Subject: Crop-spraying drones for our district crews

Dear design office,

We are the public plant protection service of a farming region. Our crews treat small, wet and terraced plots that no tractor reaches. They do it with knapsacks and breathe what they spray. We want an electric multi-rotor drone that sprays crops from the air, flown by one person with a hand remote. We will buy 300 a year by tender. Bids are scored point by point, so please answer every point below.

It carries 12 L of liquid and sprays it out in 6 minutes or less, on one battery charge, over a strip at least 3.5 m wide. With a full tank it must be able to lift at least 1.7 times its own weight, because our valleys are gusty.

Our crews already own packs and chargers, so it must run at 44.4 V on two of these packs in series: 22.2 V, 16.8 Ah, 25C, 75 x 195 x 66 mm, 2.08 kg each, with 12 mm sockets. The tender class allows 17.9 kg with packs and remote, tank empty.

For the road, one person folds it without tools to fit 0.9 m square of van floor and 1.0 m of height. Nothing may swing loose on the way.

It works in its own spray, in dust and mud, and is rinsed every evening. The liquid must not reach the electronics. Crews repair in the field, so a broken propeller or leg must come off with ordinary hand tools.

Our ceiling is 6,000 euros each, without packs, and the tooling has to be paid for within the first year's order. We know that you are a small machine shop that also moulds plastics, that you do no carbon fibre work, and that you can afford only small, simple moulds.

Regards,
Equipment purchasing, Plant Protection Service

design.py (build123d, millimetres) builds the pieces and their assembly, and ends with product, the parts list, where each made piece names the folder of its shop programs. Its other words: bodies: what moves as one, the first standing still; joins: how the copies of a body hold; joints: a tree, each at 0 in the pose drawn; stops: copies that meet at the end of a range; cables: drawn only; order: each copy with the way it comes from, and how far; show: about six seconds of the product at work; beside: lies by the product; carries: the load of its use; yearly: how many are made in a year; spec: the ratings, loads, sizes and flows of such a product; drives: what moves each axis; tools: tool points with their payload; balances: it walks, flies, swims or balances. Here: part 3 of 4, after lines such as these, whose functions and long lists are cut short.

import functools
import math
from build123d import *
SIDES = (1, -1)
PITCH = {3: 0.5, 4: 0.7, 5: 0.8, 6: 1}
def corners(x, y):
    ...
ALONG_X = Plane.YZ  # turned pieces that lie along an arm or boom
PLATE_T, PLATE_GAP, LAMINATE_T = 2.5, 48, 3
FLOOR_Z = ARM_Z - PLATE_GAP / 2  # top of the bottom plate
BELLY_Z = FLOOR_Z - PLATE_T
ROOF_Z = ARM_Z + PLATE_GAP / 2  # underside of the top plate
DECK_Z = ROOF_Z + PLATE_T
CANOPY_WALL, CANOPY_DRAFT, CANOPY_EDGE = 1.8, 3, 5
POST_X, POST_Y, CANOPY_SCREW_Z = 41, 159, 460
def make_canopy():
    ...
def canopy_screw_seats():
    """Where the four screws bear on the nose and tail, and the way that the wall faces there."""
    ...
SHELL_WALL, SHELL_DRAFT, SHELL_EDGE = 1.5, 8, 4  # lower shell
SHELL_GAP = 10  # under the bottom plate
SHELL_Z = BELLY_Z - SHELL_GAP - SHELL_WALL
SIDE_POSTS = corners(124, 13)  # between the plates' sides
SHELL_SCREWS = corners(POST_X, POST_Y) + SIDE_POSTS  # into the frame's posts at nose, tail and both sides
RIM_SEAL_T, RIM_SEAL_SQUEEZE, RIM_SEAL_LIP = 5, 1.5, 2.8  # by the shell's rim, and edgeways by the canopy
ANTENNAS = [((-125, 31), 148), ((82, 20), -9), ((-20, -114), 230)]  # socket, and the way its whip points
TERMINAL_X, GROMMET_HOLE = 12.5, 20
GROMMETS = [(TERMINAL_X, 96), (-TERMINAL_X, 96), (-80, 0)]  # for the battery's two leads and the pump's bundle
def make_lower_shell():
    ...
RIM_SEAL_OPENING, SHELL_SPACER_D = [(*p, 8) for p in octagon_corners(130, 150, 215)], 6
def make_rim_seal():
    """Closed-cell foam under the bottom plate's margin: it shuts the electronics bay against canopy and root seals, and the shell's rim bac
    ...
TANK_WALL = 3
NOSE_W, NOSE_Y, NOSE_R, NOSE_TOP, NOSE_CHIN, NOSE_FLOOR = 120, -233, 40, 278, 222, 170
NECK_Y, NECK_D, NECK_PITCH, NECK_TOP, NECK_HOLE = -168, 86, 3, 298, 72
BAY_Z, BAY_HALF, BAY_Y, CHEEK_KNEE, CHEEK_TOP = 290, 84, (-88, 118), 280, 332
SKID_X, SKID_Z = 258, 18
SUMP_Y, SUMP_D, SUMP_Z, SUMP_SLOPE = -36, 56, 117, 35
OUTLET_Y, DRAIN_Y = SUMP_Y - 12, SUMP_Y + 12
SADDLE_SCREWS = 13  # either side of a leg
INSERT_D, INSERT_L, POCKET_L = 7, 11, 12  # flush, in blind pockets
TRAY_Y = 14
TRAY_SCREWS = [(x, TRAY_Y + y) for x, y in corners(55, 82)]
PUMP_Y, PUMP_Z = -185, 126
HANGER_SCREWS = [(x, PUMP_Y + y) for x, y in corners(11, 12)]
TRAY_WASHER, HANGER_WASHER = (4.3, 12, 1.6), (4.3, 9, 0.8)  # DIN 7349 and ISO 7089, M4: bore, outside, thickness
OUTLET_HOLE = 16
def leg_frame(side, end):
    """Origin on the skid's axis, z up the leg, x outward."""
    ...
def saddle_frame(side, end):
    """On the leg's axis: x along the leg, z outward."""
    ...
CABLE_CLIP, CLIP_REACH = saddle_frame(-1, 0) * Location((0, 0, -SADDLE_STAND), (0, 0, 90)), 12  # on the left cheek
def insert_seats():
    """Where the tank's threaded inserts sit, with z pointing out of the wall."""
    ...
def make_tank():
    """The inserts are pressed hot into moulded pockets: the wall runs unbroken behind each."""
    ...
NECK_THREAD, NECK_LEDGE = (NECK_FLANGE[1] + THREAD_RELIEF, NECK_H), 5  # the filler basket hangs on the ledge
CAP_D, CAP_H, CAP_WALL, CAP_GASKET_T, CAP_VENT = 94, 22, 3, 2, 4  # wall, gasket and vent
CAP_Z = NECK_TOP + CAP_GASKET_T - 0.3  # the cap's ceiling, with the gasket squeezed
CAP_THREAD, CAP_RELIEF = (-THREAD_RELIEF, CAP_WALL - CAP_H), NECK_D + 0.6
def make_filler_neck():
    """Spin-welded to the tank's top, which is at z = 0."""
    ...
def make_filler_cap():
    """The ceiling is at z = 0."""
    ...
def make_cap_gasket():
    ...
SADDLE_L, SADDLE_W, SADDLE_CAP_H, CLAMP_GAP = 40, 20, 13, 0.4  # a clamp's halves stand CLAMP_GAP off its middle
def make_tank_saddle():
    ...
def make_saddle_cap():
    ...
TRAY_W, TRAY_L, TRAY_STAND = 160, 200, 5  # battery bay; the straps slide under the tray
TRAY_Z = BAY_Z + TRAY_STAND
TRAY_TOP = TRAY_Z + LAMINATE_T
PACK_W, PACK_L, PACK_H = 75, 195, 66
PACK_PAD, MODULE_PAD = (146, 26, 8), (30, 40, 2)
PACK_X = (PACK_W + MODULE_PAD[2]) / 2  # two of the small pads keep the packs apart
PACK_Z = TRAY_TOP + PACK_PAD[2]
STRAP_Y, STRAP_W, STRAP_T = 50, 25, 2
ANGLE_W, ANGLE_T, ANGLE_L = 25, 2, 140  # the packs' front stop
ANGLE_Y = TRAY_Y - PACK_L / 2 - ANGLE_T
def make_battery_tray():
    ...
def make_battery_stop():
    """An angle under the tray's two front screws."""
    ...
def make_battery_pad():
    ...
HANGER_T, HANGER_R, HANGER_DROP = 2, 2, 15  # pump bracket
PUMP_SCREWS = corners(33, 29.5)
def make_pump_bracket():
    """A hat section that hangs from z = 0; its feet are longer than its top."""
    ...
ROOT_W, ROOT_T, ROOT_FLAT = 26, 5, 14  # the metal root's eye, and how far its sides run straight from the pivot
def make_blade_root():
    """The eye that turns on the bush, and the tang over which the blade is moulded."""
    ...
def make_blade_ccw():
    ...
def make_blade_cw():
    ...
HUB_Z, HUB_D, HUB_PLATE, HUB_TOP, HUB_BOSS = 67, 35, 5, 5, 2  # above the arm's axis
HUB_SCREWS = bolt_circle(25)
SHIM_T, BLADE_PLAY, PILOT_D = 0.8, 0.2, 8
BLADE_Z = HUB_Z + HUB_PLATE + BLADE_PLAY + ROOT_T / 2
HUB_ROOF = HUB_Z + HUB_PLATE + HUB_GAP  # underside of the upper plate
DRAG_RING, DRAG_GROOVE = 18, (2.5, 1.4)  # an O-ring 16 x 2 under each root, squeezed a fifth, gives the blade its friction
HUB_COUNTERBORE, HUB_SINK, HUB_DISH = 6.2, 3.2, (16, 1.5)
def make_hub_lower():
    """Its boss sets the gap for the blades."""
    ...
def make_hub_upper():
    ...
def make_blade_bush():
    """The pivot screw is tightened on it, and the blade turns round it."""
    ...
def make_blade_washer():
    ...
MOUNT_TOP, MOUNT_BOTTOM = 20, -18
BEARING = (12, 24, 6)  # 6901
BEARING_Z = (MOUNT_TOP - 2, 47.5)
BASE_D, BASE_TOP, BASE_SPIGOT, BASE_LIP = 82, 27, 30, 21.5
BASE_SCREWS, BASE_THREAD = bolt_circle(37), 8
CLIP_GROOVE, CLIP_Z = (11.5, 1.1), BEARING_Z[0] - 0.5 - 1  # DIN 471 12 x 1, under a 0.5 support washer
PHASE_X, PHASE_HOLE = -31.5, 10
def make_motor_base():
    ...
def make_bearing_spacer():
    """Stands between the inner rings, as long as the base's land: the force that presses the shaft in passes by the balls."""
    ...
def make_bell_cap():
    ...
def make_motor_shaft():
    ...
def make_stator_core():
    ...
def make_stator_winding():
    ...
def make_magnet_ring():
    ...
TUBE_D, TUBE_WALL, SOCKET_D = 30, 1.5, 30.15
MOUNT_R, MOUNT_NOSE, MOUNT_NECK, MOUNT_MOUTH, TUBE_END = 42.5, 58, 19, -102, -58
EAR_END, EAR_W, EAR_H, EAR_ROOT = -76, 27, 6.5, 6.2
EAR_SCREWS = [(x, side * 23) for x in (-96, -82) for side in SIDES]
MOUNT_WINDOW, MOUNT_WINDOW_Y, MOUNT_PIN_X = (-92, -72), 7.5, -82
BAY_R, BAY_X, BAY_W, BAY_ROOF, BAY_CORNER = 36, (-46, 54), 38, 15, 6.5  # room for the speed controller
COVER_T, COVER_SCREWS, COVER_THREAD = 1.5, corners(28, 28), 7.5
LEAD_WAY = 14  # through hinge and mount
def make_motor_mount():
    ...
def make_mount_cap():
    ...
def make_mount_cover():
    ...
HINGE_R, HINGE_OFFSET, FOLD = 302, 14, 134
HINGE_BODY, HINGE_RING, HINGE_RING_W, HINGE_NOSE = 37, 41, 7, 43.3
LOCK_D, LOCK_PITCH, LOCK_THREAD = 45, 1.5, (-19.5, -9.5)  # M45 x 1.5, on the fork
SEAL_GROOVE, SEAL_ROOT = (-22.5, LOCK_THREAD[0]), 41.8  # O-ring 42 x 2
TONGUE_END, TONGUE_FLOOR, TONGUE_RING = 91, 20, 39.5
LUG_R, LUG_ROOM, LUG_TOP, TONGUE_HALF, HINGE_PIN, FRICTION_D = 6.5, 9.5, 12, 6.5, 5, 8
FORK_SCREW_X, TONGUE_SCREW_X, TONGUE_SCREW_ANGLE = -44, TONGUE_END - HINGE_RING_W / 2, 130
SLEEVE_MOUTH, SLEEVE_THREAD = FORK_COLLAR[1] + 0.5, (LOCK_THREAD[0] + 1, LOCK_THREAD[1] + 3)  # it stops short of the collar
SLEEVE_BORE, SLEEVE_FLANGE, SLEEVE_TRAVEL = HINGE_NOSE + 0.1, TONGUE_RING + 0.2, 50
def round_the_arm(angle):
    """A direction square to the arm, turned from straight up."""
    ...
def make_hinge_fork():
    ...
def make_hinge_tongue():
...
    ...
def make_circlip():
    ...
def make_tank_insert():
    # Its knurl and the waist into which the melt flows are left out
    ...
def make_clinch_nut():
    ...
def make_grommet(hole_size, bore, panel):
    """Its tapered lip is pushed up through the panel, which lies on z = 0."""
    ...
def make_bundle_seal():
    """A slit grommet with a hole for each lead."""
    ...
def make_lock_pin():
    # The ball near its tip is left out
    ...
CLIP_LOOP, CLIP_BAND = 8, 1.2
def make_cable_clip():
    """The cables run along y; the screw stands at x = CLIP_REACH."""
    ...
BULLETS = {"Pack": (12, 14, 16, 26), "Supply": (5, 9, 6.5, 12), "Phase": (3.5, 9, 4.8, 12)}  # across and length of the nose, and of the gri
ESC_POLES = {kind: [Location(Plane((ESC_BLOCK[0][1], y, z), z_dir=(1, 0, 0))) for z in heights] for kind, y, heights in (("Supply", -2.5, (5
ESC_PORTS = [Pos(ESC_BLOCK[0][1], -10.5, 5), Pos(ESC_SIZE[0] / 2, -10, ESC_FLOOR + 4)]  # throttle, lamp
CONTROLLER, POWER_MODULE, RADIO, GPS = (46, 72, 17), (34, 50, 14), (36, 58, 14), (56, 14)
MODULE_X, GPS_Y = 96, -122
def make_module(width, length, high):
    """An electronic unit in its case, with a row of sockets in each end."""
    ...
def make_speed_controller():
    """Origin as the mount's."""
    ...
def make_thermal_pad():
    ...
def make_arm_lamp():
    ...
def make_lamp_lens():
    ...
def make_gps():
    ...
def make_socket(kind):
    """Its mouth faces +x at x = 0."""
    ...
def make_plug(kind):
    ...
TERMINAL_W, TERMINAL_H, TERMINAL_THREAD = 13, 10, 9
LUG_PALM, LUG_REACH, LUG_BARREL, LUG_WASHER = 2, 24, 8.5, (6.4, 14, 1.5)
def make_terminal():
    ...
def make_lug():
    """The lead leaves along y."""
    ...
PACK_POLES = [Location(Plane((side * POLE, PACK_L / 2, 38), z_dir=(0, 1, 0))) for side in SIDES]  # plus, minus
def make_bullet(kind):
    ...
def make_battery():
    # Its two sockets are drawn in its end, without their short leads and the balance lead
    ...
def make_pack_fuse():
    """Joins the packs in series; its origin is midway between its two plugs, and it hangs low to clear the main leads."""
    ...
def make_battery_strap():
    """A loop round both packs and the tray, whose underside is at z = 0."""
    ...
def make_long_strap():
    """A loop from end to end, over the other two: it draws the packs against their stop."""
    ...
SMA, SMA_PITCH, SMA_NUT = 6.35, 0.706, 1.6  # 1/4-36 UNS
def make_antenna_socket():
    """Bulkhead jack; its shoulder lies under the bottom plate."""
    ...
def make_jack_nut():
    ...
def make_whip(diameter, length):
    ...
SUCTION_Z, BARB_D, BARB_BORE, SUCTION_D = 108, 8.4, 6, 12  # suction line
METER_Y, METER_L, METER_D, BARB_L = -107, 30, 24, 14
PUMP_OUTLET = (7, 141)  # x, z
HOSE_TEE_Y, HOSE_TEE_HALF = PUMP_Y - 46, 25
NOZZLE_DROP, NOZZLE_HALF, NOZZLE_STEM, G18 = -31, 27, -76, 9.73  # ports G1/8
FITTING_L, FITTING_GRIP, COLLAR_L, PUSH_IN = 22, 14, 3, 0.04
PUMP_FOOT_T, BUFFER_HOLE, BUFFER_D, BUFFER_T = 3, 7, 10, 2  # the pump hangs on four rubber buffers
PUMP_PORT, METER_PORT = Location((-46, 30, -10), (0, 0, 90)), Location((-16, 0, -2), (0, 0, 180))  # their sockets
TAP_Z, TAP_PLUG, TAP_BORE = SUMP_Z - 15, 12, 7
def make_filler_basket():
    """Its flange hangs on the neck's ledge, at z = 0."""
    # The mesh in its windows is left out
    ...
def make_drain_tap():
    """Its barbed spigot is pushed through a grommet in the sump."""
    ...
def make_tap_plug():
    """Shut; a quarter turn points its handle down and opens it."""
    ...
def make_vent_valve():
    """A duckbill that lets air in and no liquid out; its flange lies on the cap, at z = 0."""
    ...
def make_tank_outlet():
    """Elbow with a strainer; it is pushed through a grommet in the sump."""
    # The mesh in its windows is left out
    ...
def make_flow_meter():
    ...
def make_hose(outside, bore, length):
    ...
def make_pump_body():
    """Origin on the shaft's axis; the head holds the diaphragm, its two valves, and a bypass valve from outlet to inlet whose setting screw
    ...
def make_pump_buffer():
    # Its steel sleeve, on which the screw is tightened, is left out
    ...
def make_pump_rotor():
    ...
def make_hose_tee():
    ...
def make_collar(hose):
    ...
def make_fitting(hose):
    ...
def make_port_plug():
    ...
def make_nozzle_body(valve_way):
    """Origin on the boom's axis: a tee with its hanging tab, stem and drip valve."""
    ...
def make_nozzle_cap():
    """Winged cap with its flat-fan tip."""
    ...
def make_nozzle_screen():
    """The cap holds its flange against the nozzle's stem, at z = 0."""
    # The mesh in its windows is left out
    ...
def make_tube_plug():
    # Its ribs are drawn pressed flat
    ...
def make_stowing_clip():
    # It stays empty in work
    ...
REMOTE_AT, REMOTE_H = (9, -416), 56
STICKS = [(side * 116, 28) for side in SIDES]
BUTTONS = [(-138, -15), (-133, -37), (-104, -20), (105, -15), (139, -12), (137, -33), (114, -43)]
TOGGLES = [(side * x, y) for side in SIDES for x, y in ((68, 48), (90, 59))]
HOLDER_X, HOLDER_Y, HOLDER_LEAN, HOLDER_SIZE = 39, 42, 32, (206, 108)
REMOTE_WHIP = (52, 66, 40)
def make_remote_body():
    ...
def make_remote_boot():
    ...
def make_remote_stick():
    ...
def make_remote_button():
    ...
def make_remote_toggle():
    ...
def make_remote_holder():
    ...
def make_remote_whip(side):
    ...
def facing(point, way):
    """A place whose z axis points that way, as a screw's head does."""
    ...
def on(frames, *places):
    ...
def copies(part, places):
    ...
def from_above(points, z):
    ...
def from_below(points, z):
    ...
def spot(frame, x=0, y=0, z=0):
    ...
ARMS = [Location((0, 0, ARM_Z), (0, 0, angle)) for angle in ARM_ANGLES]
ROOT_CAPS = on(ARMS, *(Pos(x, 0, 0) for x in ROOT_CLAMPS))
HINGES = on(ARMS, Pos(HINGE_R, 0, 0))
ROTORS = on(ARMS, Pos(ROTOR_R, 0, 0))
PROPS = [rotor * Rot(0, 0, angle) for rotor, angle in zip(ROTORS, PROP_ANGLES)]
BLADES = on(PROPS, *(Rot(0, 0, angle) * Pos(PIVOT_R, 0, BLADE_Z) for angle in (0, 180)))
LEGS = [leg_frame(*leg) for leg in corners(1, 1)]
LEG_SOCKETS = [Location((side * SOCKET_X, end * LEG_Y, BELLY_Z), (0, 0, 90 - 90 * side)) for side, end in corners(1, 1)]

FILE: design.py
SADDLES = [saddle_frame(*leg) for leg in corners(1, 1)]
SKID_TEES = on(LEGS, Location(Plane((0, 0, 0), (0, 1, 0), (1, 0, 0))))
BRACE_TEES = [leg * Location(Plane((0, 0, BRACE_UP), (0, 0, side * end), (1, 0, 0))) for leg, (side, end) in zip(LEGS, corners(1, 1))]
TEES = SKID_TEES + BRACE_TEES
BRACKETS = [Location((side * BRACE_X, 0, BRACE_Z), (0, 0, 90 - 90 * side)) for side in SIDES]
BOOMS = on(BRACKETS, Location((BOOM_PIVOT[0], 0, BOOM_PIVOT[1]), (0, -BOOM_RISE, 0)))
NOZZLES = [boom * Pos(x, 0, 0) * Rot(0, 0, 90 - 90 * side) for boom, side in zip(BOOMS, SIDES) for x in NOZZLE_X]  # screw heads all face forward
BOOM_BOLTS = (KNUCKLE_BOLT, KNUCKLE_D), *((COUPLER_X + x, COUPLER_D) for x in COUPLER_BOLTS)
OUTLET_PLACES = {kind: [Rot(0, 0, angle) * Pos(reach, 0, BOARD_Z + BOARD_T) for angle in angles] for kind, (angles, reach) in OUTLETS.items()}
LUGS = from_above(TERMINALS, BOARD_Z + BOARD_T + TERMINAL_H)
TRAY_SEATS = from_above(TRAY_SCREWS[:2], TRAY_TOP) + from_above(TRAY_SCREWS[2:], TRAY_TOP + ANGLE_T)
HANGER_SEATS = from_below(HANGER_SCREWS, NOSE_FLOOR - HANGER_T)
PACKS = [Pos(side * PACK_X, TRAY_Y, PACK_Z) for side in SIDES]
PACK_PLUG_Y, PACK_PLUG_Z = TRAY_Y + PACK_L / 2 + BULLETS["Pack"][3], PACK_Z + PACK_POLES[0].position.Z  # the plugs' rear ends
PACK_DIVIDERS = [Location((-MODULE_PAD[2] / 2, TRAY_Y + end * STRAP_Y, PACK_Z + PACK_H / 2), (0, 90, 0)) for end in SIDES]
MODULES = [Pos(0, 0, DECK_Z + DECK_STAND + LAMINATE_T), Pos(MODULE_X, 0, DECK_Z), Pos(-MODULE_X, 0, DECK_Z), Pos(0, GPS_Y, DECK_Z)]
JACKS = [Location((*at, BELLY_Z), (0, 0, angle)) for at, angle in ANTENNAS]
PUMP = Pos(0, PUMP_Y, PUMP_Z)
HANGER, METER = Pos(0, PUMP_Y, NOSE_FLOOR), Pos(0, METER_Y, SUCTION_Z)
HOSE_TEE = Pos(PUMP_OUTLET[0], HOSE_TEE_Y, PUMP_OUTLET[1])
REMOTE = Pos(*REMOTE_AT)
LEAD_GRIP, LEAD_BUSH_L, ANCHOR_X, ANCHOR_L = 9.4, 6, 104, 10  # an arm's leads are gripped at its root and in its mount, and slide freely between
SUCTION_HOSES = [OUTLET_Y - 13, METER_Y - METER_L / 2 - 5]  # where each begins
SUCTION_L, HOSE_CLIP_W = 28, 6
FITTING_MOUTH = NOZZLE_HALF + FITTING_L
BOOM_HOSE_X = NOZZLE_X[0] + FITTING_MOUTH - FITTING_GRIP
BOOM_HOSE_L = NOZZLE_X[1] - NOZZLE_X[0] - 2 * (FITTING_MOUTH - FITTING_GRIP)


def port(nozzle, way, out=0):
    return facing((NOZZLE_X[nozzle] + way * (NOZZLE_HALF + out), 0, NOZZLE_DROP), (way, 0, 0))


def across_boom(x, z, y, outward):
    """Places on both boom hinges, y toward the tail and z axes toward the nose (-1) or the tail (1)."""
    return [boom * facing((x, side * y, z), (0, side * outward, 0)) for boom, side in zip(BOOMS, SIDES)]


# Screws in tapped metal, except the terminal screws on their conical washers, are set with medium-strength threadlocker; the joins list it, as glue, for the blade screws only
SCREWS = {
    "Clamp screw": "ISO4762 M3x20", "Root screw": "ISO4762 M4x10", "Leg socket screw": "ISO4762 M4x12", "Post screw": "ISO4762 M3x10", "Shell screw": "ISO7380 M3x20", "Side post screw": "ISO4762 M3x10",
    "Board screw": "ISO7380 M3x8", "Deck screw": "ISO7380 M3x8", "Canopy screw": "ISO7380 M3x12", "Fork screw": "ISO7380 M3x6", "Tongue screw": "ISO7380 M3x6", "Mount screw": "ISO7380 M3x8",
    "Ear screw": "ISO4762 M3x12", "Cover screw": "ISO7380 M3x8", "Motor screw": "ISO4762 M4x12", "Hub screw": "ISO4762 M3x20", "Blade screw": "ISO7380 M5x16",
    "Leg bolt": "ISO4762 M3x30", "Tee screw": "TAPPING 2.9x13", "Tee bolt": "ISO4762 M3x30", "Saddle screw": "ISO4762 M4x50", "Tray screw": "ISO7380 M4x20", "Hanger screw": "ISO7380 M4x12", "Pump screw": "ISO4762 M4x12",
    "Bracket screw": "ISO4762 M4x20", "Boom pivot bolt": "ISO4762 M5x35", "Boom bolt": "ISO7380 M3x25", "Nozzle screw": "ISO7380 M4x20", "Clip screw": "TAPPING 2.9x9.5",
    "Terminal screw": "ISO7380 M6x12", "Cable clip screw": "ISO7380 M4x12",
}


def screws(name, places):
    return copies(make_screw(SCREWS[name]), places)


if __name__ == "__main__":
    assembly = Compound(children=[
        Pos(0, 0, BELLY_Z) * make_bottom_plate(),  # Bottom plate-1
        Pos(0, 0, ROOF_Z) * make_top_plate(),  # Top plate-1
        *copies(make_root_clamp(), on(ROOT_CAPS, Rot(180, 0, 0))),  # Root clamp
        *copies(make_dowel(*ROOT_DOWEL), on(ARMS, Pos(ROOT_CLAMPS[0], 0, -PLATE_GAP / 2))),  # Root dowel
        *copies(make_root_cap(), ROOT_CAPS),  # Root cap
        *screws("Clamp screw", on(ROOT_CAPS, *(Pos(0, side * ROOT_EAR_Y, ROOT_EAR_H) for side in SIDES))),  # Clamp screw
        *screws("Root screw", from_below(ROOT_SCREWS, BELLY_Z) + from_above(ROOT_SCREWS, DECK_Z)),  # Root screw
        *copies(make_canopy_post(), [Location((x, y, FLOOR_Z), (0, 0, 180 * (y < 0))) for x, y in corners(POST_X, POST_Y)]),  # Canopy post
        *screws("Post screw", from_above(corners(POST_X, POST_Y), DECK_Z)),  # Post screw
        *copies(make_side_post(), from_above(SIDE_POSTS, FLOOR_Z)),  # Side post
        *screws("Side post screw", from_above(SIDE_POSTS, DECK_Z)),  # Side post screw
        Pos(0, 0, BELLY_Z - RIM_SEAL_T) * make_rim_seal(),  # Rim seal-1
        make_lower_shell(),  # Lower shell-1
        *copies(make_ring(3.2, SHELL_SPACER_D, SHELL_GAP), from_below(SHELL_SCREWS, BELLY_Z)),  # Shell spacer
        *screws("Shell screw", from_below(SHELL_SCREWS, SHELL_Z)),  # Shell screw
        *copies(make_grommet(GROMMET_HOLE, 15, SHELL_WALL), from_above(GROMMETS, SHELL_Z)),  # Shell grommet
        *copies(make_grommet(GROMMET_HOLE, LUG_BARREL, PLATE_T), from_above(GROMMETS[:2], BELLY_Z)),  # Plate grommet
        Pos(*GROMMETS[2], BELLY_Z) * make_bundle_seal(),  # Bundle seal-1
        make_canopy(),  # Canopy-1
        *screws("Canopy screw", [facing(*seat) for seat in canopy_screw_seats()]),  # Canopy screw
        *copies(make_ring(3, 8, 5), [facing(seat - way * CANOPY_WALL, -way) for seat, way in canopy_screw_seats()]),  # Canopy buffer

        Pos(0, 0, BOARD_Z) * make_power_board(),  # Power board-1
        *copies(make_standoff(BOARD_STAND), from_above(BOARD_SCREWS, FLOOR_Z)),  # Board standoff
        *screws("Board screw", from_below(BOARD_SCREWS, BELLY_Z) + from_above(BOARD_SCREWS, BOARD_Z + BOARD_T)),  # Board screw
        *copies(make_terminal(), from_above(TERMINALS, BOARD_Z + BOARD_T)),  # Board terminal
        *copies(make_lug(), LUGS),  # Cable lug
        *copies(make_ring(*LUG_WASHER), on(LUGS, Pos(0, 0, LUG_PALM))),  # Terminal washer
        *screws("Terminal screw", on(LUGS, Pos(0, 0, LUG_PALM + LUG_WASHER[2]))),  # Terminal screw
        *copies(make_socket("XT90"), OUTLET_PLACES["XT90"]),  # XT90 socket
        *copies(make_socket("XT30"), OUTLET_PLACES["XT30"]),  # XT30 socket
        *copies(make_bullet("Pack"), on(PACKS, PACK_POLES[0])),  # Plus plug
        *copies(make_bullet("Pack"), on(PACKS, PACK_POLES[1])),  # Minus plug
        Pos(0, PACK_PLUG_Y, PACK_PLUG_Z) * make_pack_fuse(),  # Pack fuse-1
        *copies(make_plug("XT90"), OUTLET_PLACES["XT90"]),  # XT90 plug
        *copies(make_plug("XT30"), OUTLET_PLACES["XT30"]),  # XT30 plug
        *copies(make_standoff(DECK_STAND), from_above(DECK_SCREWS, DECK_Z)),  # Deck standoff
        *screws("Deck screw", from_below(DECK_SCREWS, ROOF_Z) + from_above(DECK_SCREWS, DECK_Z + DECK_STAND + LAMINATE_T)),  # Deck screw
        Pos(0, 0, DECK_Z + DECK_STAND) * make_controller_deck(),  # Controller deck-1
        *copies(make_module_pad(), MODULES + PACK_DIVIDERS),  # Module pad
        MODULES[0] * Pos(0, 0, MODULE_PAD[2]) * make_module(*CONTROLLER),  # Flight controller-1
        MODULES[1] * Pos(0, 0, MODULE_PAD[2]) * make_module(*POWER_MODULE),  # Power module-1
        MODULES[2] * Pos(0, 0, MODULE_PAD[2]) * make_module(*RADIO),  # Radio-1
        MODULES[3] * Pos(0, 0, MODULE_PAD[2]) * make_gps(),  # Satellite receiver-1
        *copies(make_antenna_socket(), JACKS),  # Antenna jack
        *copies(make_jack_nut(), on(JACKS, Pos(0, 0, PLATE_T))),  # Jack nut
        *copies(make_whip(6, 91), JACKS[:2]),  # Control antenna
        JACKS[2] * make_whip(14, 90),  # Video antenna-1

        *copies(make_inner_tube(), ARMS),  # Inner tube
        *copies(make_root_fairing(), ARMS),  # Root fairing
        *copies(make_root_seal(), on(ARMS, Location(ALONG_X.offset(ROOT_SEAL_X[0])))),  # Root seal
        *copies(make_hinge_fork(), HINGES),  # Hinge fork
        *screws("Fork screw", on(HINGES, Pos(FORK_SCREW_X, 0, HINGE_BODY / 2))),  # Fork screw
        *copies(make_o_ring(LOCK_D - 1), on(HINGES, Location(ALONG_X.offset(sum(SEAL_GROOVE) / 2)))),  # Sleeve O-ring
        *copies(make_hinge_pin(), on(HINGES, Pos(0, HINGE_OFFSET, -LUG_TOP))),  # Hinge pin
        *copies(make_hinge_tongue(), HINGES),  # Hinge tongue
        *copies(make_ring(HINGE_PIN - 0.03, FRICTION_D, 2 * TONGUE_HALF, 0.3), on(HINGES, Pos(0, HINGE_OFFSET, -TONGUE_HALF))),  # Friction bush
        *copies(make_lock_sleeve(), HINGES),  # Lock sleeve
        *copies(make_outer_tube(), ARMS),  # Outer tube
        *screws("Tongue screw", on(HINGES, *(facing(Vector(TONGUE_SCREW_X, 0, 0) + way * TONGUE_RING / 2, way) for way in (round_the_arm(side * TONGUE_SCREW_ANGLE) for side in SIDES)))),  # Tongue screw
        *copies(make_motor_mount(), ROTORS),  # Motor mount
        *copies(make_mount_cap(), ROTORS),  # Mount cap
        *screws("Ear screw", on(ROTORS, *from_above(EAR_SCREWS, EAR_H))),  # Ear screw
        *screws("Mount screw", on(ROTORS, Pos(MOUNT_PIN_X, 0, MOUNT_TOP))),  # Mount screw
        *copies(make_mount_cover(), on(ROTORS, Pos(0, 0, MOUNT_BOTTOM - COVER_T))),  # Mount cover

        *screws("Cover screw", on(ROTORS, *from_below(COVER_SCREWS, MOUNT_BOTTOM - COVER_T))),  # Cover screw
        *copies(make_thermal_pad(), on(ROTORS, Pos(0, 0, MOUNT_BOTTOM))),  # Thermal pad
        *copies(make_speed_controller(), ROTORS),  # Speed controller
        *copies(make_bullet("Supply"), on(ROTORS, *ESC_POLES["Supply"])),  # Supply plug
        *copies(make_bullet("Phase"), on(ROTORS, *ESC_POLES["Phase"])),  # Phase plug
        *copies(make_plug("Signal"), [*on(ROTORS, *ESC_PORTS), METER * METER_PORT]),  # Signal plug
        *copies(make_arm_lamp(), ROTORS),  # Arm lamp
        *copies(make_lamp_lens(), ROTORS),  # Lamp lens
        *copies(make_ring(LEAD_GRIP, TUBE_D - 2 * TUBE_WALL + 0.6, ANCHOR_L), on(ARMS, Location(ALONG_X.offset(ANCHOR_X)))),  # Lead anchor
        *copies(make_ring(LEAD_GRIP, LEAD_WAY + 0.3, LEAD_BUSH_L), on(ROTORS, Location(ALONG_X.offset(TUBE_END)))),  # Lead bush
        *copies(make_ring(7.2, PHASE_HOLE + 0.3, BASE_TOP - BAY_ROOF), on(ROTORS, Pos(PHASE_X, 0, BAY_ROOF))),  # Phase bush

        *copies(make_motor_base(), ROTORS),  # Motor base
        *screws("Motor screw", on(ROTORS, *from_below(BASE_SCREWS, BAY_ROOF))),  # Motor screw
        *copies(make_stator_core(), ROTORS),  # Stator
        *copies(make_stator_winding(), ROTORS),  # Stator winding
        *copies(make_bearing_outer(), on(ROTORS, *(Pos(0, 0, z) for z in BEARING_Z))),  # Bearing outer ring
        *copies(make_ring(BEARING[0], 15.8, BEARING[2], 0.3), on(ROTORS, *(Pos(0, 0, z) for z in BEARING_Z))),  # Bearing inner ring
        *copies(make_bearing_spacer(), on(PROPS, Pos(0, 0, BEARING_Z[0] + BEARING[2]))),  # Bearing spacer
        *copies(make_motor_shaft(), PROPS),  # Motor shaft
        *copies(make_ring(12.05, 18, 0.5), on(PROPS, Pos(0, 0, CLIP_Z + 1))),  # Support washer
        *copies(make_circlip(), on(PROPS, Pos(0, 0, CLIP_Z))),  # Circlip
        *copies(make_bell_cap(), PROPS),  # Bell cap
        *copies(make_magnet_ring(), PROPS),  # Magnet ring
        *copies(make_hub_lower(), on(PROPS, Pos(0, 0, HUB_Z))),  # Lower hub plate
        *copies(make_hub_upper(), on(PROPS, Pos(0, 0, HUB_ROOF))),  # Upper hub plate
        *screws("Hub screw", on(PROPS, *from_above(HUB_SCREWS, HUB_ROOF + HUB_TOP + HUB_BOSS - HUB_SINK))),  # Hub screw
        *copies(make_blade_root(), BLADES),  # Blade root
        *copies(make_blade_ccw(), BLADES[0:2] + BLADES[4:6]),  # Blade CCW
        *copies(make_blade_cw(), BLADES[2:4] + BLADES[6:8]),  # Blade CW
        *copies(make_blade_bush(), on(BLADES, Pos(0, 0, HUB_Z + HUB_PLATE - BLADE_Z))),  # Blade bush
        *copies(make_blade_washer(), on(BLADES, Pos(0, 0, ROOT_T / 2))),  # Blade washer
        *copies(make_o_ring(DRAG_RING), on(BLADES, Pos(0, 0, -(ROOT_T + BLADE_PLAY + DRAG_GROOVE[1]) / 2))),  # Blade O-ring
        *screws("Blade screw", on(BLADES, *from_below([(0, 0)], HUB_Z - BLADE_Z))),  # Blade screw

        *copies(make_leg_socket(), LEG_SOCKETS),  # Leg socket
        *screws("Leg socket screw", from_above(LEG_SCREWS, FLOOR_Z)),  # Leg socket screw
        *copies(make_leg(), on(LEGS, Rot(0, -90, 0))),  # Leg
        *screws("Leg bolt", [facing(spot(leg, z=LEG_L - LEG_BOLT) + Vector(0, end * LEG_SOCKET_D / 2, 0), (0, end, 0)) for leg, (_, end) in zip(LEGS, corners(1, 1))]),  # Leg bolt
        *copies(make_nut(3), [facing(spot(leg, z=LEG_L - LEG_BOLT) - Vector(0, end * LEG_SOCKET_D / 2, 0), (0, -end, 0)) for leg, (_, end) in zip(LEGS, corners(1, 1))]),  # Leg nut
        *copies(make_skid(), [leg_frame(side, 0) * Location(Plane((0, 0, 0), (0, 1, 0), (1, 0, 0))) for side in SIDES]),  # Skid
        *copies(make_skid_sleeve(), [Location((side * SKID_X, 0, SKID_Z), (0, 0, end * 90)) for side, end in corners(1, 1)]),  # Skid sleeve
        *copies(make_brace(), on(BRACKETS, Rot(0, 0, 90))),  # Brace
        *copies(make_tee_outer(), TEES),  # Outer tee half
        *copies(make_tee_inner(), on(TEES, Rot(0, 180, 0))),  # Inner tee half
        *screws("Tee screw", on(TEES, *from_above(TEE_SCREWS, TEE_BOSS_H))),  # Tee screw
        *screws("Tee bolt", on(TEES, Pos(0, 0, TEE_BOLT_H))),  # Tee bolt
        *copies(make_nut(3), on(TEES, *from_below([(0, 0)], -TEE_BOLT_H))),  # Tee nut

        make_tank(),  # Tank-1
        *copies(make_tank_insert(), insert_seats()),  # Tank insert
        Pos(0, NECK_Y, NOSE_TOP) * make_filler_neck(),  # Filler neck-1
        Pos(0, NECK_Y, NOSE_TOP + NECK_LEDGE) * make_filler_basket(),  # Filler basket-1
        Pos(0, NECK_Y, CAP_Z) * make_filler_cap(),  # Filler cap-1
        Pos(0, NECK_Y, CAP_Z - CAP_GASKET_T) * make_cap_gasket(),  # Cap gasket-1
        Pos(0, NECK_Y, CAP_Z + CAP_WALL) * make_vent_valve(),  # Vent valve-1
        CABLE_CLIP * make_cable_clip(),  # Cable clip-1
        CABLE_CLIP * Pos(CLIP_REACH, 0, 2 * CLIP_BAND) * make_screw(SCREWS["Cable clip screw"]),  # Cable clip screw-1
        *copies(make_tank_saddle(), on(SADDLES, Rot(180, 0, 0))),  # Tank saddle
        *copies(make_saddle_cap(), SADDLES + on(BRACKETS, Rot(0, 0, 90))),  # Saddle cap
        *screws("Saddle screw", on(SADDLES, *(Pos(0, way * SADDLE_SCREWS, SADDLE_CAP_H) for way in SIDES))),  # Saddle screw
        Pos(0, TRAY_Y, TRAY_Z) * make_battery_tray(),  # Battery tray-1
        *copies(make_ring(*TRAY_WASHER[:2], TRAY_STAND), from_above(TRAY_SCREWS, BAY_Z)),  # Tray spacer
        Pos(0, ANGLE_Y, TRAY_TOP) * make_battery_stop(),  # Battery stop-1
        *copies(make_ring(*TRAY_WASHER), TRAY_SEATS),  # Tray washer
        *screws("Tray screw", on(TRAY_SEATS, Pos(0, 0, TRAY_WASHER[2]))),  # Tray screw
        *copies(make_battery_pad(), [Pos(0, TRAY_Y + end * (STRAP_Y + 6), TRAY_TOP) for end in SIDES]),  # Battery pad
        *copies(make_battery(), PACKS),  # Battery
        *copies(make_battery_strap(), [Pos(0, TRAY_Y + end * STRAP_Y, TRAY_Z) for end in SIDES]),  # Battery strap
        Pos(0, TRAY_Y, TRAY_Z) * make_long_strap(),  # Long strap-1
        *copies(make_grommet(OUTLET_HOLE, 12, TANK_WALL), from_above([(0, OUTLET_Y), (0, DRAIN_Y)], SUMP_Z)),  # Outlet grommet
        Pos(0, OUTLET_Y, 0) * make_tank_outlet(),  # Tank outlet-1
        Pos(0, DRAIN_Y, 0) * make_drain_tap(),  # Drain tap-1
        Pos(0, DRAIN_Y, 0) * make_tap_plug(),  # Tap plug-1
        *copies(make_hose(SUCTION_D, 8, SUCTION_L), [facing((0, y, SUCTION_Z), (0, -1, 0)) for y in SUCTION_HOSES]),  # Suction hose
        *copies(make_ring(SUCTION_D - 0.4, SUCTION_D + 1, HOSE_CLIP_W), [facing((0, y - along, SUCTION_Z), (0, -1, 0)) for y in SUCTION_HOSES for along in (2, SUCTION_L - HOSE_CLIP_W - 2)]),  # Hose clip
        METER * make_flow_meter(),  # Flow meter-1
        HANGER * make_pump_bracket(),  # Pump bracket-1
        *copies(make_ring(*HANGER_WASHER), HANGER_SEATS),  # Hanger washer
        *screws("Hanger screw", on(HANGER_SEATS, Pos(0, 0, HANGER_WASHER[2]))),  # Hanger screw
        *copies(make_clinch_nut(), on([HANGER], *from_above(PUMP_SCREWS, HANGER_T - HANGER_DROP))),  # Clinch nut
        PUMP * make_pump_body(),  # Pump-1
        PUMP * make_pump_rotor(),  # Pump rotor-1
        PUMP * PUMP_PORT * make_plug("Pump"),  # Pump plug-1
        *copies(make_pump_buffer(), on([HANGER], *from_above(PUMP_SCREWS, -HANGER_DROP))),  # Pump buffer
        *screws("Pump screw", on([HANGER], *from_below(PUMP_SCREWS, -HANGER_DROP - PUMP_FOOT_T - 2 * BUFFER_T))),  # Pump screw
        HOSE_TEE * make_hose_tee(),  # Hose tee-1
        HOSE_TEE * facing((0, 12, 0), (0, 1, 0)) * make_ring(14.96, 16.4, HOSE_CLIP_W),  # Outlet clip-1
        *copies(make_collar(8), on([HOSE_TEE], *(facing((side * HOSE_TEE_HALF, 0, 0), (side, 0, 0)) for side in SIDES))),  # Tee collar

        *copies(make_boom_bracket(), BRACKETS),  # Boom bracket
        *screws("Bracket screw", on(BRACKETS, *(Pos(way * SADDLE_SCREWS, 0, SADDLE_CAP_H) for way in SIDES))),  # Bracket screw
        Pos(0, 0, BRACE_Z - CROSS_DROP) * make_cross_tube(),  # Cross tube-1
        *copies(make_dowel(BOOM_PIN, BRACKET_W), on(BOOMS, *(facing((x, -BRACKET_W / 2, z), (0, 1, 0)) for x, z in STOP_PINS))),  # Stop pin
        *screws("Boom pivot bolt", across_boom(0, 0, -BRACKET_W / 2, -1)),  # Boom pivot bolt
        *copies(make_nut(5), across_boom(0, 0, BRACKET_W / 2, 1)),  # Boom pivot nut
        *copies(make_ring(5.3, 10, 1), on(BOOMS, *(facing((0, way * KNUCKLE_W / 2, 0), (0, way, 0)) for way in SIDES))),  # Boom washer
        *copies(make_lock_pin(), across_boom(*LOCK_PIN, -BRACKET_W / 2, -1)),  # Lock pin
        *copies(make_boom_knuckle(), BOOMS),  # Boom knuckle
        *copies(make_boom_inner(), BOOMS),  # Inner boom tube
        *copies(make_boom_coupler(), on(BOOMS, Pos(COUPLER_X, 0, 0))),  # Boom coupler
        *copies(make_boom_outer(), BOOMS),  # Outer boom tube
        *copies(make_tube_plug(), on(BOOMS, facing((BOOM_OUTER[1], 0, 0), (1, 0, 0)))),  # Tube plug
        *screws("Boom bolt", on(BOOMS, *(Pos(x, 0, across / 2) for x, across in BOOM_BOLTS))),  # Boom bolt
        *copies(make_nut(3), on(BOOMS, *(Location((x, 0, -across / 2), (180, 0, 0)) for x, across in BOOM_BOLTS))),  # Boom nut
        *copies(make_nozzle_clamp(), NOZZLES),  # Nozzle clamp
        *screws("Nozzle screw", on(NOZZLES, facing((0, -NOZZLE_EAR[0], NOZZLE_SCREW_Z), (0, -1, 0)))),  # Nozzle screw
        *copies(make_nut(4), on(NOZZLES, facing((0, NOZZLE_EAR[0] + 3, NOZZLE_SCREW_Z), (0, 1, 0)))),  # Nozzle nut
        *copies(make_stowing_clip(), on(NOZZLES, Pos(0, 0, NOZZLE_CLAMP_TOP))),  # Stowing clip
        *screws("Clip screw", on(NOZZLES, Pos(0, 0, NOZZLE_CLAMP_TOP + 2.5))),  # Clip screw
        *copies(make_nozzle_body(1), (NOZZLES[0], *NOZZLES[2:])),  # Right-hand nozzle
        NOZZLES[1] * make_nozzle_body(-1),  # Left-hand nozzle-1
        *copies(make_nozzle_cap(), on(NOZZLES, Pos(0, 0, NOZZLE_STEM))),  # Nozzle cap
        *copies(make_nozzle_screen(), on(NOZZLES, Pos(0, 0, NOZZLE_STEM - 8))),  # Nozzle screen
        *copies(make_fitting(8), on(BOOMS, port(0, -1))),  # Large fitting
        *copies(make_collar(8), on(BOOMS, port(0, -1, FITTING_L))),  # Large collar
        *copies(make_fitting(6), on(BOOMS, port(0, 1), port(1, -1))),  # Small fitting
        *copies(make_collar(6), on(BOOMS, port(0, 1, FITTING_L), port(1, -1, FITTING_L))),  # Small collar
        *copies(make_port_plug(), on(BOOMS, port(1, 1))),  # Port plug
        *copies(make_hose(6, 4, BOOM_HOSE_L), on(BOOMS, facing((BOOM_HOSE_X, 0, NOZZLE_DROP), (1, 0, 0)))),  # Boom hose

        REMOTE * make_remote_body(),  # Remote-1
        REMOTE * Pos(0, HOLDER_Y, REMOTE_H) * make_remote_holder(),  # Remote holder-1
        *copies(make_remote_boot(), on([REMOTE], *from_above(STICKS, REMOTE_H))),  # Remote boot
        *copies(make_remote_stick(), on([REMOTE], *from_above(STICKS, REMOTE_H + 30))),  # Remote stick
        *copies(make_remote_button(), on([REMOTE], *from_above(BUTTONS, REMOTE_H))),  # Remote button
        *copies(make_remote_toggle(), on([REMOTE], *from_above(TOGGLES, REMOTE_H))),  # Remote toggle
        REMOTE * Pos(*REMOTE_WHIP) * make_remote_whip(1),  # Remote right antenna-1
        REMOTE * Pos(-REMOTE_WHIP[0], *REMOTE_WHIP[1:]) * make_remote_whip(-1),  # Remote left antenna-1
    ])


# ---------------------------------------------------------------- the product
RED, BLACK, PLASTIC, RUBBER = "#d9283f anodised", "black anodised", "black plastic", "black rubber"
ALLOY, STRONG_ALLOY, LAMINATE, NYLON = "aluminium 6061-T6", "aluminium 7075-T6", "phenolic laminate", "PA6-GF30"


def made(folder, material, finish, **more):
    return {"folder": folder, "material": material, "finish": finish, **more}


def bought(name, material, finish, grams, **more):
    return {"bought": name, "material": material, "finish": finish, "grams": grams, **more}


def thread(male, diameter, pitch, start, end):
    return {"male": male, "d": diameter, "pitch": pitch, "from": list(start), "to": list(end)}


def bore_thread(size, z0, z1):
    return [thread(False, size, PITCH[size], (0, 0, z0), (0, 0, z1))]


STATOR_NAME = "wound outrunner stator 8020, 36 slots, 115 rpm/V, 12S, 80 A"
PUMP_NAME = "diaphragm pump with brushless motor, driver and bypass valve that opens at 4 bar, 48 V 150 W, 5 L/min, 3.5 bar, IP67"
LAMP_NAME, TAP_NAME = "LED arm lamp 12 V 3 W, sealed", "quarter-turn drain tap, 7 mm bore, barbed for a 12 mm grommet"
REMOTE_NAME = "remote control 2.4 GHz with phone holder"
TEE_NAME, LARGE_NAME, SMALL_NAME = "push-in tee, 8 mm tube, 10 bar", "push-in fitting G1/8, 8 mm tube, 10 bar", "push-in fitting G1/8, 6 mm tube, 10 bar"
NOZZLE_NAME = "spray nozzle body with drip valve, two ports G1/8, 10 bar"
PORT_THREAD = [thread(True, G18, 0.907, (0, 0, 0), (0, 0, -6))]
NOZZLE_PORTS = [thread(False, G18, 0.907, (way * NOZZLE_HALF, 0, NOZZLE_DROP), (way * (NOZZLE_HALF - 8), 0, NOZZLE_DROP)) for way in SIDES]
NOZZLE_THREADS = [*NOZZLE_PORTS, thread(True, 16, 1.5, (0, 0, NOZZLE_STEM), (0, 0, NOZZLE_STEM - 8))]
WHIP_THREAD = [thread(False, SMA, SMA_PITCH, (0, 0, -14), (0, 0, -20))]
DARK_SCREWS = ("Hub screw", "Blade screw", "Clip screw", "Cover screw")

PIECES = {
    "Bottom plate": made("bottom_plate", STRONG_ALLOY, BLACK),
    "Top plate": made("top_plate", STRONG_ALLOY, BLACK),
    "Controller deck": made("controller_deck", LAMINATE, "#26282c plastic"),
    "Battery tray": made("battery_tray", LAMINATE, "#26282c plastic"),
    "Battery stop": made("battery_stop", ALLOY, BLACK),
    "Root clamp": made("root_clamp", ALLOY, BLACK),
    "Root cap": made("root_cap", ALLOY, BLACK),
    "Canopy post": made("canopy_post", ALLOY, BLACK),
    "Side post": made("side_post", ALLOY, RED),
    "Lower shell": made("lower_shell", "ABS", "#e8232b paint"),
    "Rim seal": made("rim_seal", "foam", "black foam"),
    "Canopy": made("canopy", "ABS", "#e8232b paint"),
    "Power board": made("power_board", "FR4", "green"),
    "Module pad": made("module_pad", "foam", "dark grey foam"),
    "Battery pad": made("battery_pad", "foam", "black foam"),
    "Inner tube": made("inner_tube", ALLOY, BLACK),
    "Outer tube": made("outer_tube", ALLOY, BLACK),
    "Root fairing": made("root_fairing", NYLON, "#34373d plastic"),
    "Root seal": made("root_seal", "rubber EPDM", RUBBER),
    "Hinge fork": made("hinge_fork", ALLOY, RED, threads=[thread(True, LOCK_D, LOCK_PITCH, *((x, 0, 0) for x in LOCK_THREAD))]),
    "Hinge tongue": made("hinge_tongue", ALLOY, RED),
    "Lock sleeve": made("lock_sleeve", ALLOY, RED, threads=[thread(False, LOCK_D, LOCK_PITCH, *((x, 0, 0) for x in SLEEVE_THREAD))]),
    "Motor mount": made("motor_mount", ALLOY, RED),
    "Mount cap": made("mount_cap", ALLOY, RED),
    "Mount cover": made("mount_cover", "aluminium 5052-H32", RED),
    "Motor base": made("motor_base", ALLOY, RED),
    "Bearing spacer": made("bearing_spacer", ALLOY, "aluminium"),
    "Motor shaft": made("motor_shaft", "stainless steel 303", "stainless steel"),
    "Bell cap": made("bell_cap", ALLOY, RED),
    "Lower hub plate": made("lower_hub_plate", STRONG_ALLOY, BLACK),
    "Upper hub plate": made("upper_hub_plate", STRONG_ALLOY, BLACK),
    "Blade root": made("blade_root", STRONG_ALLOY, BLACK),
    "Blade CCW": made("blade_ccw", NYLON, "#26282c plastic"),
    "Blade CW": made("blade_cw", NYLON, "#26282c plastic"),
    "Blade bush": made("blade_bush", "stainless steel 303", "stainless steel"),
    "Blade washer": made("blade_washer", "acetal (POM)", PLASTIC),
    "Leg socket": made("leg_socket", ALLOY, BLACK),
    "Leg": made("leg", ALLOY, BLACK),
    "Skid": made("skid", ALLOY, BLACK),
    "Brace": made("brace", ALLOY, BLACK),
    "Cross tube": made("cross_tube", STRONG_ALLOY, BLACK),
    "Skid sleeve": made("skid_sleeve", "foam", "#34373d foam"),
    "Outer tee half": made("outer_tee_half", NYLON, PLASTIC),
    "Inner tee half": made("inner_tee_half", NYLON, PLASTIC),
    "Tank": made("tank", "HDPE", "white plastic"),
    "Filler neck": made("filler_neck", "HDPE", "white plastic", threads=[thread(True, NECK_D, NECK_PITCH, *((0, 0, z) for z in NECK_THREAD))]),
    "Filler cap": made("filler_cap", "HDPE", "#f4f2ff plastic", threads=[thread(False, NECK_D, NECK_PITCH, *((0, 0, z) for z in CAP_THREAD))]),
    "Cap gasket": made("cap_gasket", "rubber EPDM", RUBBER),
    "Tank saddle": made("tank_saddle", ALLOY, BLACK),
    "Saddle cap": made("saddle_cap", ALLOY, BLACK),
    "Pump bracket": made("pump_bracket", "aluminium 5052-H32", BLACK),
    "Boom bracket": made("boom_bracket", ALLOY, BLACK),
    "Boom knuckle": made("boom_knuckle", ALLOY, BLACK),
    "Inner boom tube": made("inner_boom_tube", STRONG_ALLOY, BLACK),
    "Outer boom tube": made("outer_boom_tube", STRONG_ALLOY, BLACK),
    "Boom coupler": made("boom_coupler", ALLOY, BLACK),
    "Nozzle clamp": made("nozzle_clamp", NYLON, PLASTIC),

    **{name: {"bought": size, "finish": "blackened steel" if name in DARK_SCREWS else "stainless steel"} for name, size in SCREWS.items()},
    **{name: {"bought": size, "finish": "stainless steel"} for name, size in {
        "Nozzle nut": "ISO10511 M4", "Leg nut": "ISO10511 M3", "Tee nut": "ISO10511 M3", "Boom nut": "ISO10511 M3", "Boom pivot nut": "ISO7040 M5",
        "Root dowel": "ISO2338 4x12", "Stop pin": "ISO2338 6x28", "Clinch nut": "CLINCH M4", "Hanger washer": "ISO7089 M4"}.items()},
    "Boom washer": {"bought": "NYLON M5"},
    "Sleeve O-ring": {"bought": "ORING 42x2"},
    "Blade O-ring": {"bought": "ORING 16x2"},
    "Bearing outer ring": {"bought": "BEARING 6901"},
    "Bearing inner ring": {"bought": "BEARING 6901"},
    "Circlip": bought("shaft circlip DIN 471 12 x 1, groove 11.5 x 1.1", "spring steel", "blackened spring steel", 0.5, flexible=True),
    "Support washer": bought("shim ring 12 x 18 x 0.5", "stainless steel", "stainless steel", 0.55),
    "Board standoff": bought("hexagon standoff M3 x 15, female-female", "brass", "brass", 2.4, threads=bore_thread(3, 0, BOARD_STAND)),
    "Deck standoff": bought("hexagon standoff M3 x 15, female-female", "brass", "brass", 2.4, threads=bore_thread(3, 0, DECK_STAND)),
    "Shell spacer": bought("round spacer M3 x 10, bore 3.2, outside 6, nylon", "nylon", PLASTIC, 0.25),
    "Canopy buffer": bought("rubber spacer 3 x 8 x 5", "rubber EPDM", RUBBER, 0.3),
    "Shell grommet": bought("push-in grommet with tapered lip, hole 20, bore 15, panel 1.5", "rubber EPDM", RUBBER, 1.5),
    "Plate grommet": bought("slit sealing grommet, hole 20, for one 8.5 mm lead, panel 2.5", "rubber EPDM", RUBBER, 2.4),
    "Bundle seal": bought("slit sealing grommet, hole 20, for four leads of 2 to 3 mm, panel 2.5", "rubber EPDM", RUBBER, 2.7),
    "Lead anchor": bought("slit rubber cable bush 9.4 x 27 x 10", "rubber EPDM", RUBBER, 6),
    "Lead bush": bought("slit rubber cable bush 9.4 x 14 x 6", "rubber EPDM", RUBBER, 0.6),
    "Phase bush": bought("slit rubber cable bush 7 x 10 x 12", "rubber EPDM", RUBBER, 0.6),
    "Hinge pin": bought("knurled pin 5 m6 x 24, straight knurl 5.2 x 4.5 at one end, hardened stainless", "stainless steel", "stainless steel", 3.7),
    "Friction bush": bought("friction torque insert 5 x 8 x 13, knurled outside, slips on its pin at 5 N m", "stainless spring steel", "stainless steel", 3),
    "Tray spacer": bought("round spacer M4 x 5, bore 4.3, outside 12, aluminium", "aluminium", "aluminium", 1.3),
    "Tray washer": bought("heavy washer DIN 7349 M4, 4.3 x 12 x 1.6, stainless", "stainless steel", "stainless steel", 1.2),
    "Pump buffer": bought("anti-vibration grommet M4 with steel sleeve, hole 7, panel 3", "rubber EPDM", RUBBER, 0.8),
    "Outlet grommet": bought("sealing grommet for a 16 mm hole, 3 mm wall", "rubber EPDM", RUBBER, 1.3),
    "Tank insert": bought("knurled heat-set insert M4, 7 x 11", "stainless steel", "stainless steel", 2.2, threads=bore_thread(4, 0, -INSERT_L)),
    "Lock pin": bought("detent pin 6 x 30 with ring, stainless, 17 kN double shear", "stainless steel", "stainless steel", 11.4),
    "Cable clip": bought("nylon P-clip 8 mm, 10 wide, M4, black", "nylon", PLASTIC, 0.7),
    "Tube plug": bought("ribbed end plug for a 16 x 1 tube", "LDPE", PLASTIC, 1),
    "Stowing clip": bought("tube clip 16 mm", "nylon", PLASTIC, 1.5),

    "Stator": bought(STATOR_NAME, "electrical steel", "steel", 235),
    "Stator winding": bought(STATOR_NAME, "copper", "copper", 135),
    "Magnet ring": bought("outrunner rotor ring 88 x 28 with 42 magnets", "steel", "black paint", 170),
    "Speed controller": bought("brushless speed controller 12S 80 A, potted, with sockets and 12 V lamp output", "aluminium", BLACK, 85),
    "Thermal pad": bought("adhesive thermal pad 68 x 34 x 1", "silicone", "grey rubber", 6),
    "Arm lamp": bought(LAMP_NAME, "PC", PLASTIC, 7),
    "Lamp lens": bought(LAMP_NAME, "PC", "#2f7d43 plastic", 1),
    "Flight controller": bought("crop-spraying flight controller 5 V 3 W, with gyros, accelerometers, barometer, plot fence and rotor stop in a tumble", "aluminium", "dark grey anodised", 87),
    "Power module": bought("power module 12S to 5 V 5 A, with voltage sensing", "aluminium", BLACK, 41),
    "Radio": bought("control, data and video radio 2.4 GHz, 5 V 4 W", "aluminium", BLACK, 45),
    "Satellite receiver": bought("GNSS receiver with compass, 5 V 0.5 W", "ABS", "white plastic", 40),
    "Antenna jack": bought("bulkhead antenna jack SMA", "brass", "brass", 9, threads=[thread(True, SMA, SMA_PITCH, (0, 0, z), (0, 0, end)) for z, end in ((0, 8), (-14, -20))]),
    "Jack nut": bought("panel nut 1/4-36 for an SMA jack", "brass", "brass", 0.4, threads=[thread(False, SMA, SMA_PITCH, (0, 0, 0), (0, 0, SMA_NUT))]),
    "Control antenna": bought("elbow whip antenna 2.4 GHz, 90 mm", "TPE", PLASTIC, 7, threads=WHIP_THREAD),
    "Video antenna": bought("elbow antenna 2.4 GHz, 5 dBi, 90 mm", "TPE", "#20242e plastic", 16, threads=WHIP_THREAD),
    **{f"{kind} {half}": bought(f"{kind} power {half}, keyed, {rating}", "nylon", "yellow plastic", grams)
       for kind, rating, grams in (("XT90", "90 A", 8), ("XT30", "30 A", 1.5)) for half in ("socket", "plug")},
    "Supply plug": bought("insulated bullet plug, 5 mm, 110 A; plus and minus are of opposite gender", "brass", PLASTIC, 2.5),
    "Phase plug": bought("insulated bullet plug, 3.5 mm, 80 A", "brass", PLASTIC, 1.2),
    "Signal plug": bought("sealed keyed plug, 3 poles, 3 A", "nylon", PLASTIC, 0.4),
    "Pump plug": bought("sealed keyed plug, 3 poles, 10 A", "nylon", PLASTIC, 3),
    "Board terminal": bought("screw terminal M6 for circuit boards, 25 pins, 13 x 13, 320 A", "brass", "tin", 12, threads=bore_thread(6, TERMINAL_H, TERMINAL_H - TERMINAL_THREAD)),
    "Terminal washer": bought("conical spring washer DIN 6796 M6, 6.4 x 14 x 1.5, pressed flat", "stainless spring steel", "stainless steel", 1.4),
    "Cable lug": bought("tube cable lug for 6 AWG, M6", "copper, tinned", "tin", 7),
    "Plus plug": bought("anti-spark bullet power plug, 12 mm, male, 320 A", "nylon", "red plastic", 22),
    "Minus plug": bought("bullet power plug, 12 mm, female, 320 A", "nylon", PLASTIC, 22),
    "Pack fuse": bought("series link for two 12 mm plugs, potted, with strip fuse 400 A, 80 V DC, breaking 5 kA", "nylon", PLASTIC, 60),
    "Battery": bought("lithium polymer pack 6S 22.2 V 16.8 Ah 25C, with thermistor, 12 mm sockets and a protection board that cuts charging only", "lithium polymer", "#2c2e31 plastic", 2080),
    "Battery strap": bought("hook-and-loop strap 25 x 550", "fabric", "black fabric", 12, flexible=True),
    "Long strap": bought("hook-and-loop strap 25 x 650", "fabric", "black fabric", 14, flexible=True),

    "Vent valve": bought("duckbill valve for a 4 mm hole, 3 mm wall, opens at 10 mbar", "silicone", "#f0f0f4 rubber", 0.15),
    "Hose clip": bought("spring band hose clip 12 mm, 6 wide", "stainless spring steel", "stainless steel", 1.2),
    "Outlet clip": bought("band hose clip 15 mm, 6 wide", "stainless spring steel", "stainless steel", 1.7),
    "Filler basket": bought("filler basket 66 x 60, 30 mesh", "PP", "white plastic", 14),
    "Tank outlet": bought("tank outlet elbow with 50-mesh strainer, 8 mm barb", "PP", PLASTIC, 5),
    "Drain tap": bought(TAP_NAME, "PP", PLASTIC, 5),
    "Tap plug": bought(TAP_NAME, "POM", PLASTIC, 4),
    "Nozzle screen": bought("nozzle screen, 100 mesh", "PP", "#12a06c plastic", 0.7),
    "Suction hose": bought("silicone hose 8 x 12", "silicone", "#dedede rubber", 2),
    "Boom hose": bought("polyurethane hose 4 x 6", "TPU", "#e4e8ea plastic", 10),
    "Flow meter": bought("turbine flow meter 0.3 to 6 L/min, 5 V, 8 mm barbs", "POM", PLASTIC, 28),
    "Pump": bought(PUMP_NAME, "PA6-GF30", PLASTIC, 320),
    "Pump rotor": bought(PUMP_NAME, "steel", "steel", 70),
    "Hose tee": bought(TEE_NAME, "POM", "#2a2e38 plastic", 14),
    "Tee collar": bought(TEE_NAME, "POM", "#4a55d8 plastic", 0.4),
    "Large collar": bought(LARGE_NAME, "POM", "#4a55d8 plastic", 0.4),
    "Large fitting": bought(LARGE_NAME, "brass", "brass", 16, threads=PORT_THREAD),
    "Small fitting": bought(SMALL_NAME, "brass", "brass", 14, threads=PORT_THREAD),
    "Small collar": bought(SMALL_NAME, "POM", "#4a55d8 plastic", 0.3),
    "Port plug": bought("port plug G1/8", "POM", PLASTIC, 3, threads=PORT_THREAD),
    "Right-hand nozzle": bought(NOZZLE_NAME, "POM", PLASTIC, 42, threads=NOZZLE_THREADS),
    "Left-hand nozzle": bought(NOZZLE_NAME, "POM", PLASTIC, 42, threads=NOZZLE_THREADS),
    "Nozzle cap": bought("nozzle cap with flat-fan tip 110-015, 0.6 L/min at 3 bar", "POM", "#12a06c plastic", 7, threads=[thread(False, 16, 1.5, (0, 0, 0), (0, 0, -9))]),

    "Remote": bought(REMOTE_NAME, "ABS", "#d81616 plastic", 620),
    "Remote holder": bought(REMOTE_NAME, "ABS", "#26292a plastic", 110),
    "Remote boot": bought(REMOTE_NAME, "silicone", RUBBER, 8),
    "Remote stick": bought(REMOTE_NAME, "aluminium", "aluminium", 5),
    "Remote button": bought(REMOTE_NAME, "ABS", "#e6e4e0 plastic", 0.5),
    "Remote toggle": bought(REMOTE_NAME, "brass", "chrome", 3),
    "Remote right antenna": bought(REMOTE_NAME, "TPE", PLASTIC, 10),
    "Remote left antenna": bought(REMOTE_NAME, "TPE", PLASTIC, 10),
}


def names(piece, count=1, group=0):
    """The copies of a piece in one group of count: an arm's, a leg's or a boom's."""
    return [f"{piece}-{group * count + n + 1}" for n in range(count)]


def name(piece, index):
    return f"{piece}-{index + 1}"


def share(group, counts):
    return [copy for piece, count in counts.items() for copy in names(piece, count, group)]


def blade_name(index):
    arm, second = divmod(index, 2)
    return name("Blade CW" if arm % 2 else "Blade CCW", arm // 2 * 2 + second)


NOZZLE_NAMES = ["Right-hand nozzle-1", "Left-hand nozzle-1", "Right-hand nozzle-2", "Right-hand nozzle-3"]
REMOTE_COPIES = share(0, {"Remote": 1, "Remote holder": 1, "Remote boot": 2, "Remote stick": 2, "Remote button": len(BUTTONS), "Remote toggle": len(TOGGLES), "Remote right antenna": 1, "Remote left antenna": 1})
BOOM_NAMES = ("right boom", "left boom")

BODIES = {"frame": ["Bottom plate-1"], "pump shaft": ["Pump rotor-1"], "filler cap": ["Filler cap-1", "Cap gasket-1", "Vent valve-1"], "tap plug": ["Tap plug-1"]}
JOINTS = [
    {"name": "pump", "type": "hinge", "on": "frame", "moves": "pump shaft", "at": PUMP.position, "axis": [1, 0, 0]},
    {"name": "filler", "type": "screw", "on": "frame", "moves": "filler cap", "at": [0, NECK_Y, CAP_Z], "axis": [0, 0, 1], "pitch": NECK_PITCH, "range": [0, 2160], "comes_out": True},
    {"name": "drain", "type": "hinge", "on": "frame", "moves": "tap plug", "at": [0, DRAIN_Y, TAP_Z], "axis": [1, 0, 0], "range": [0, 90], "holds_by": ["Tap plug-1", "Drain tap-1"]},
]
DRIVES = [{"joint": "pump", "by": ["Pump-1", "Pump rotor-1"], "rated": 0.3, "peak": 0.48, "speed": 18000}]
STOPS = []
JOINS = [
    *(["Tank-1", insert, "press"] for insert in names("Tank insert", len(insert_seats()))),
    *(["Pump bracket-1", nut, "press"] for nut in names("Clinch nut", 4)),
    *(["Battery tray-1", pad, "glue"] for pad in names("Battery pad", 2)), *(["Battery-1", pad, "glue"] for pad in names("Module pad", 2, 2)),
    *([pad, other, "glue"] for pad, pair in zip(names("Module pad", 4), (("Controller deck-1", "Flight controller-1"), ("Top plate-1", "Power module-1"), ("Top plate-1", "Radio-1"), ("Top plate-1", "Satellite receiver-1"))) for other in pair),
    *(join for kind, (angles, _) in OUTLETS.items() for n in range(len(angles)) for join in (["Power board-1", name(f"{kind} socket", n), "solder"], [name(f"{kind} socket", n), name(f"{kind} plug", n), "press"])),
    *(["Power board-1", terminal, "solder"] for terminal in names("Board terminal", 2)),
    *([name("Battery", n), name(plug, n), "press"] for n in range(2) for plug in ("Plus plug", "Minus plug")),
    *(["Pack fuse-1", plug, "solder"] for plug in ("Minus plug-1", "Plus plug-2")),
    *([name("Canopy post", n), name("Canopy buffer", n), "glue"] for n in range(4)),
    *([name("Suction hose", n // 2), name("Hose clip", n), "clamp"] for n in range(4)), ["Filler cap-1", "Vent valve-1", "snap"],
    *([strap, other, "tie"] for strap in (*names("Battery strap", 2), "Long strap-1") for other in ("Battery-1", "Battery-2", "Battery tray-1")),
    ["Tank-1", "Filler neck-1", "weld"], ["Filler cap-1", "Cap gasket-1", "press"], ["Filler basket-1", "Filler neck-1", "rests"],
    ["Outlet grommet-1", "Tank outlet-1", "press"], ["Outlet grommet-2", "Drain tap-1", "press"], ["Bottom plate-1", "Rim seal-1", "glue"], ["Bottom plate-1", "Bundle seal-1", "snap"],
    *([panel, grommet, "snap"] for panel, piece, count in (("Lower shell-1", "Shell grommet", 3), ("Bottom plate-1", "Plate grommet", 2), ("Tank-1", "Outlet grommet", 2), ("Pump-1", "Pump buffer", 4))
      for grommet in names(piece, count)),
    ["Pump-1", "Pump plug-1", "press"], ["Flow meter-1", "Signal plug-9", "press"], ["Hose tee-1", "Outlet clip-1", "clamp"],
    ["Tank outlet-1", "Suction hose-1", "press"], ["Flow meter-1", "Suction hose-1", "press"], ["Flow meter-1", "Suction hose-2", "press"], ["Pump-1", "Suction hose-2", "press"], ["Pump-1", "Hose tee-1", "press"],
]

SLEEVE_TURN, BLADE_SWING = 360 * SLEEVE_TRAVEL / LOCK_PITCH, 113.5
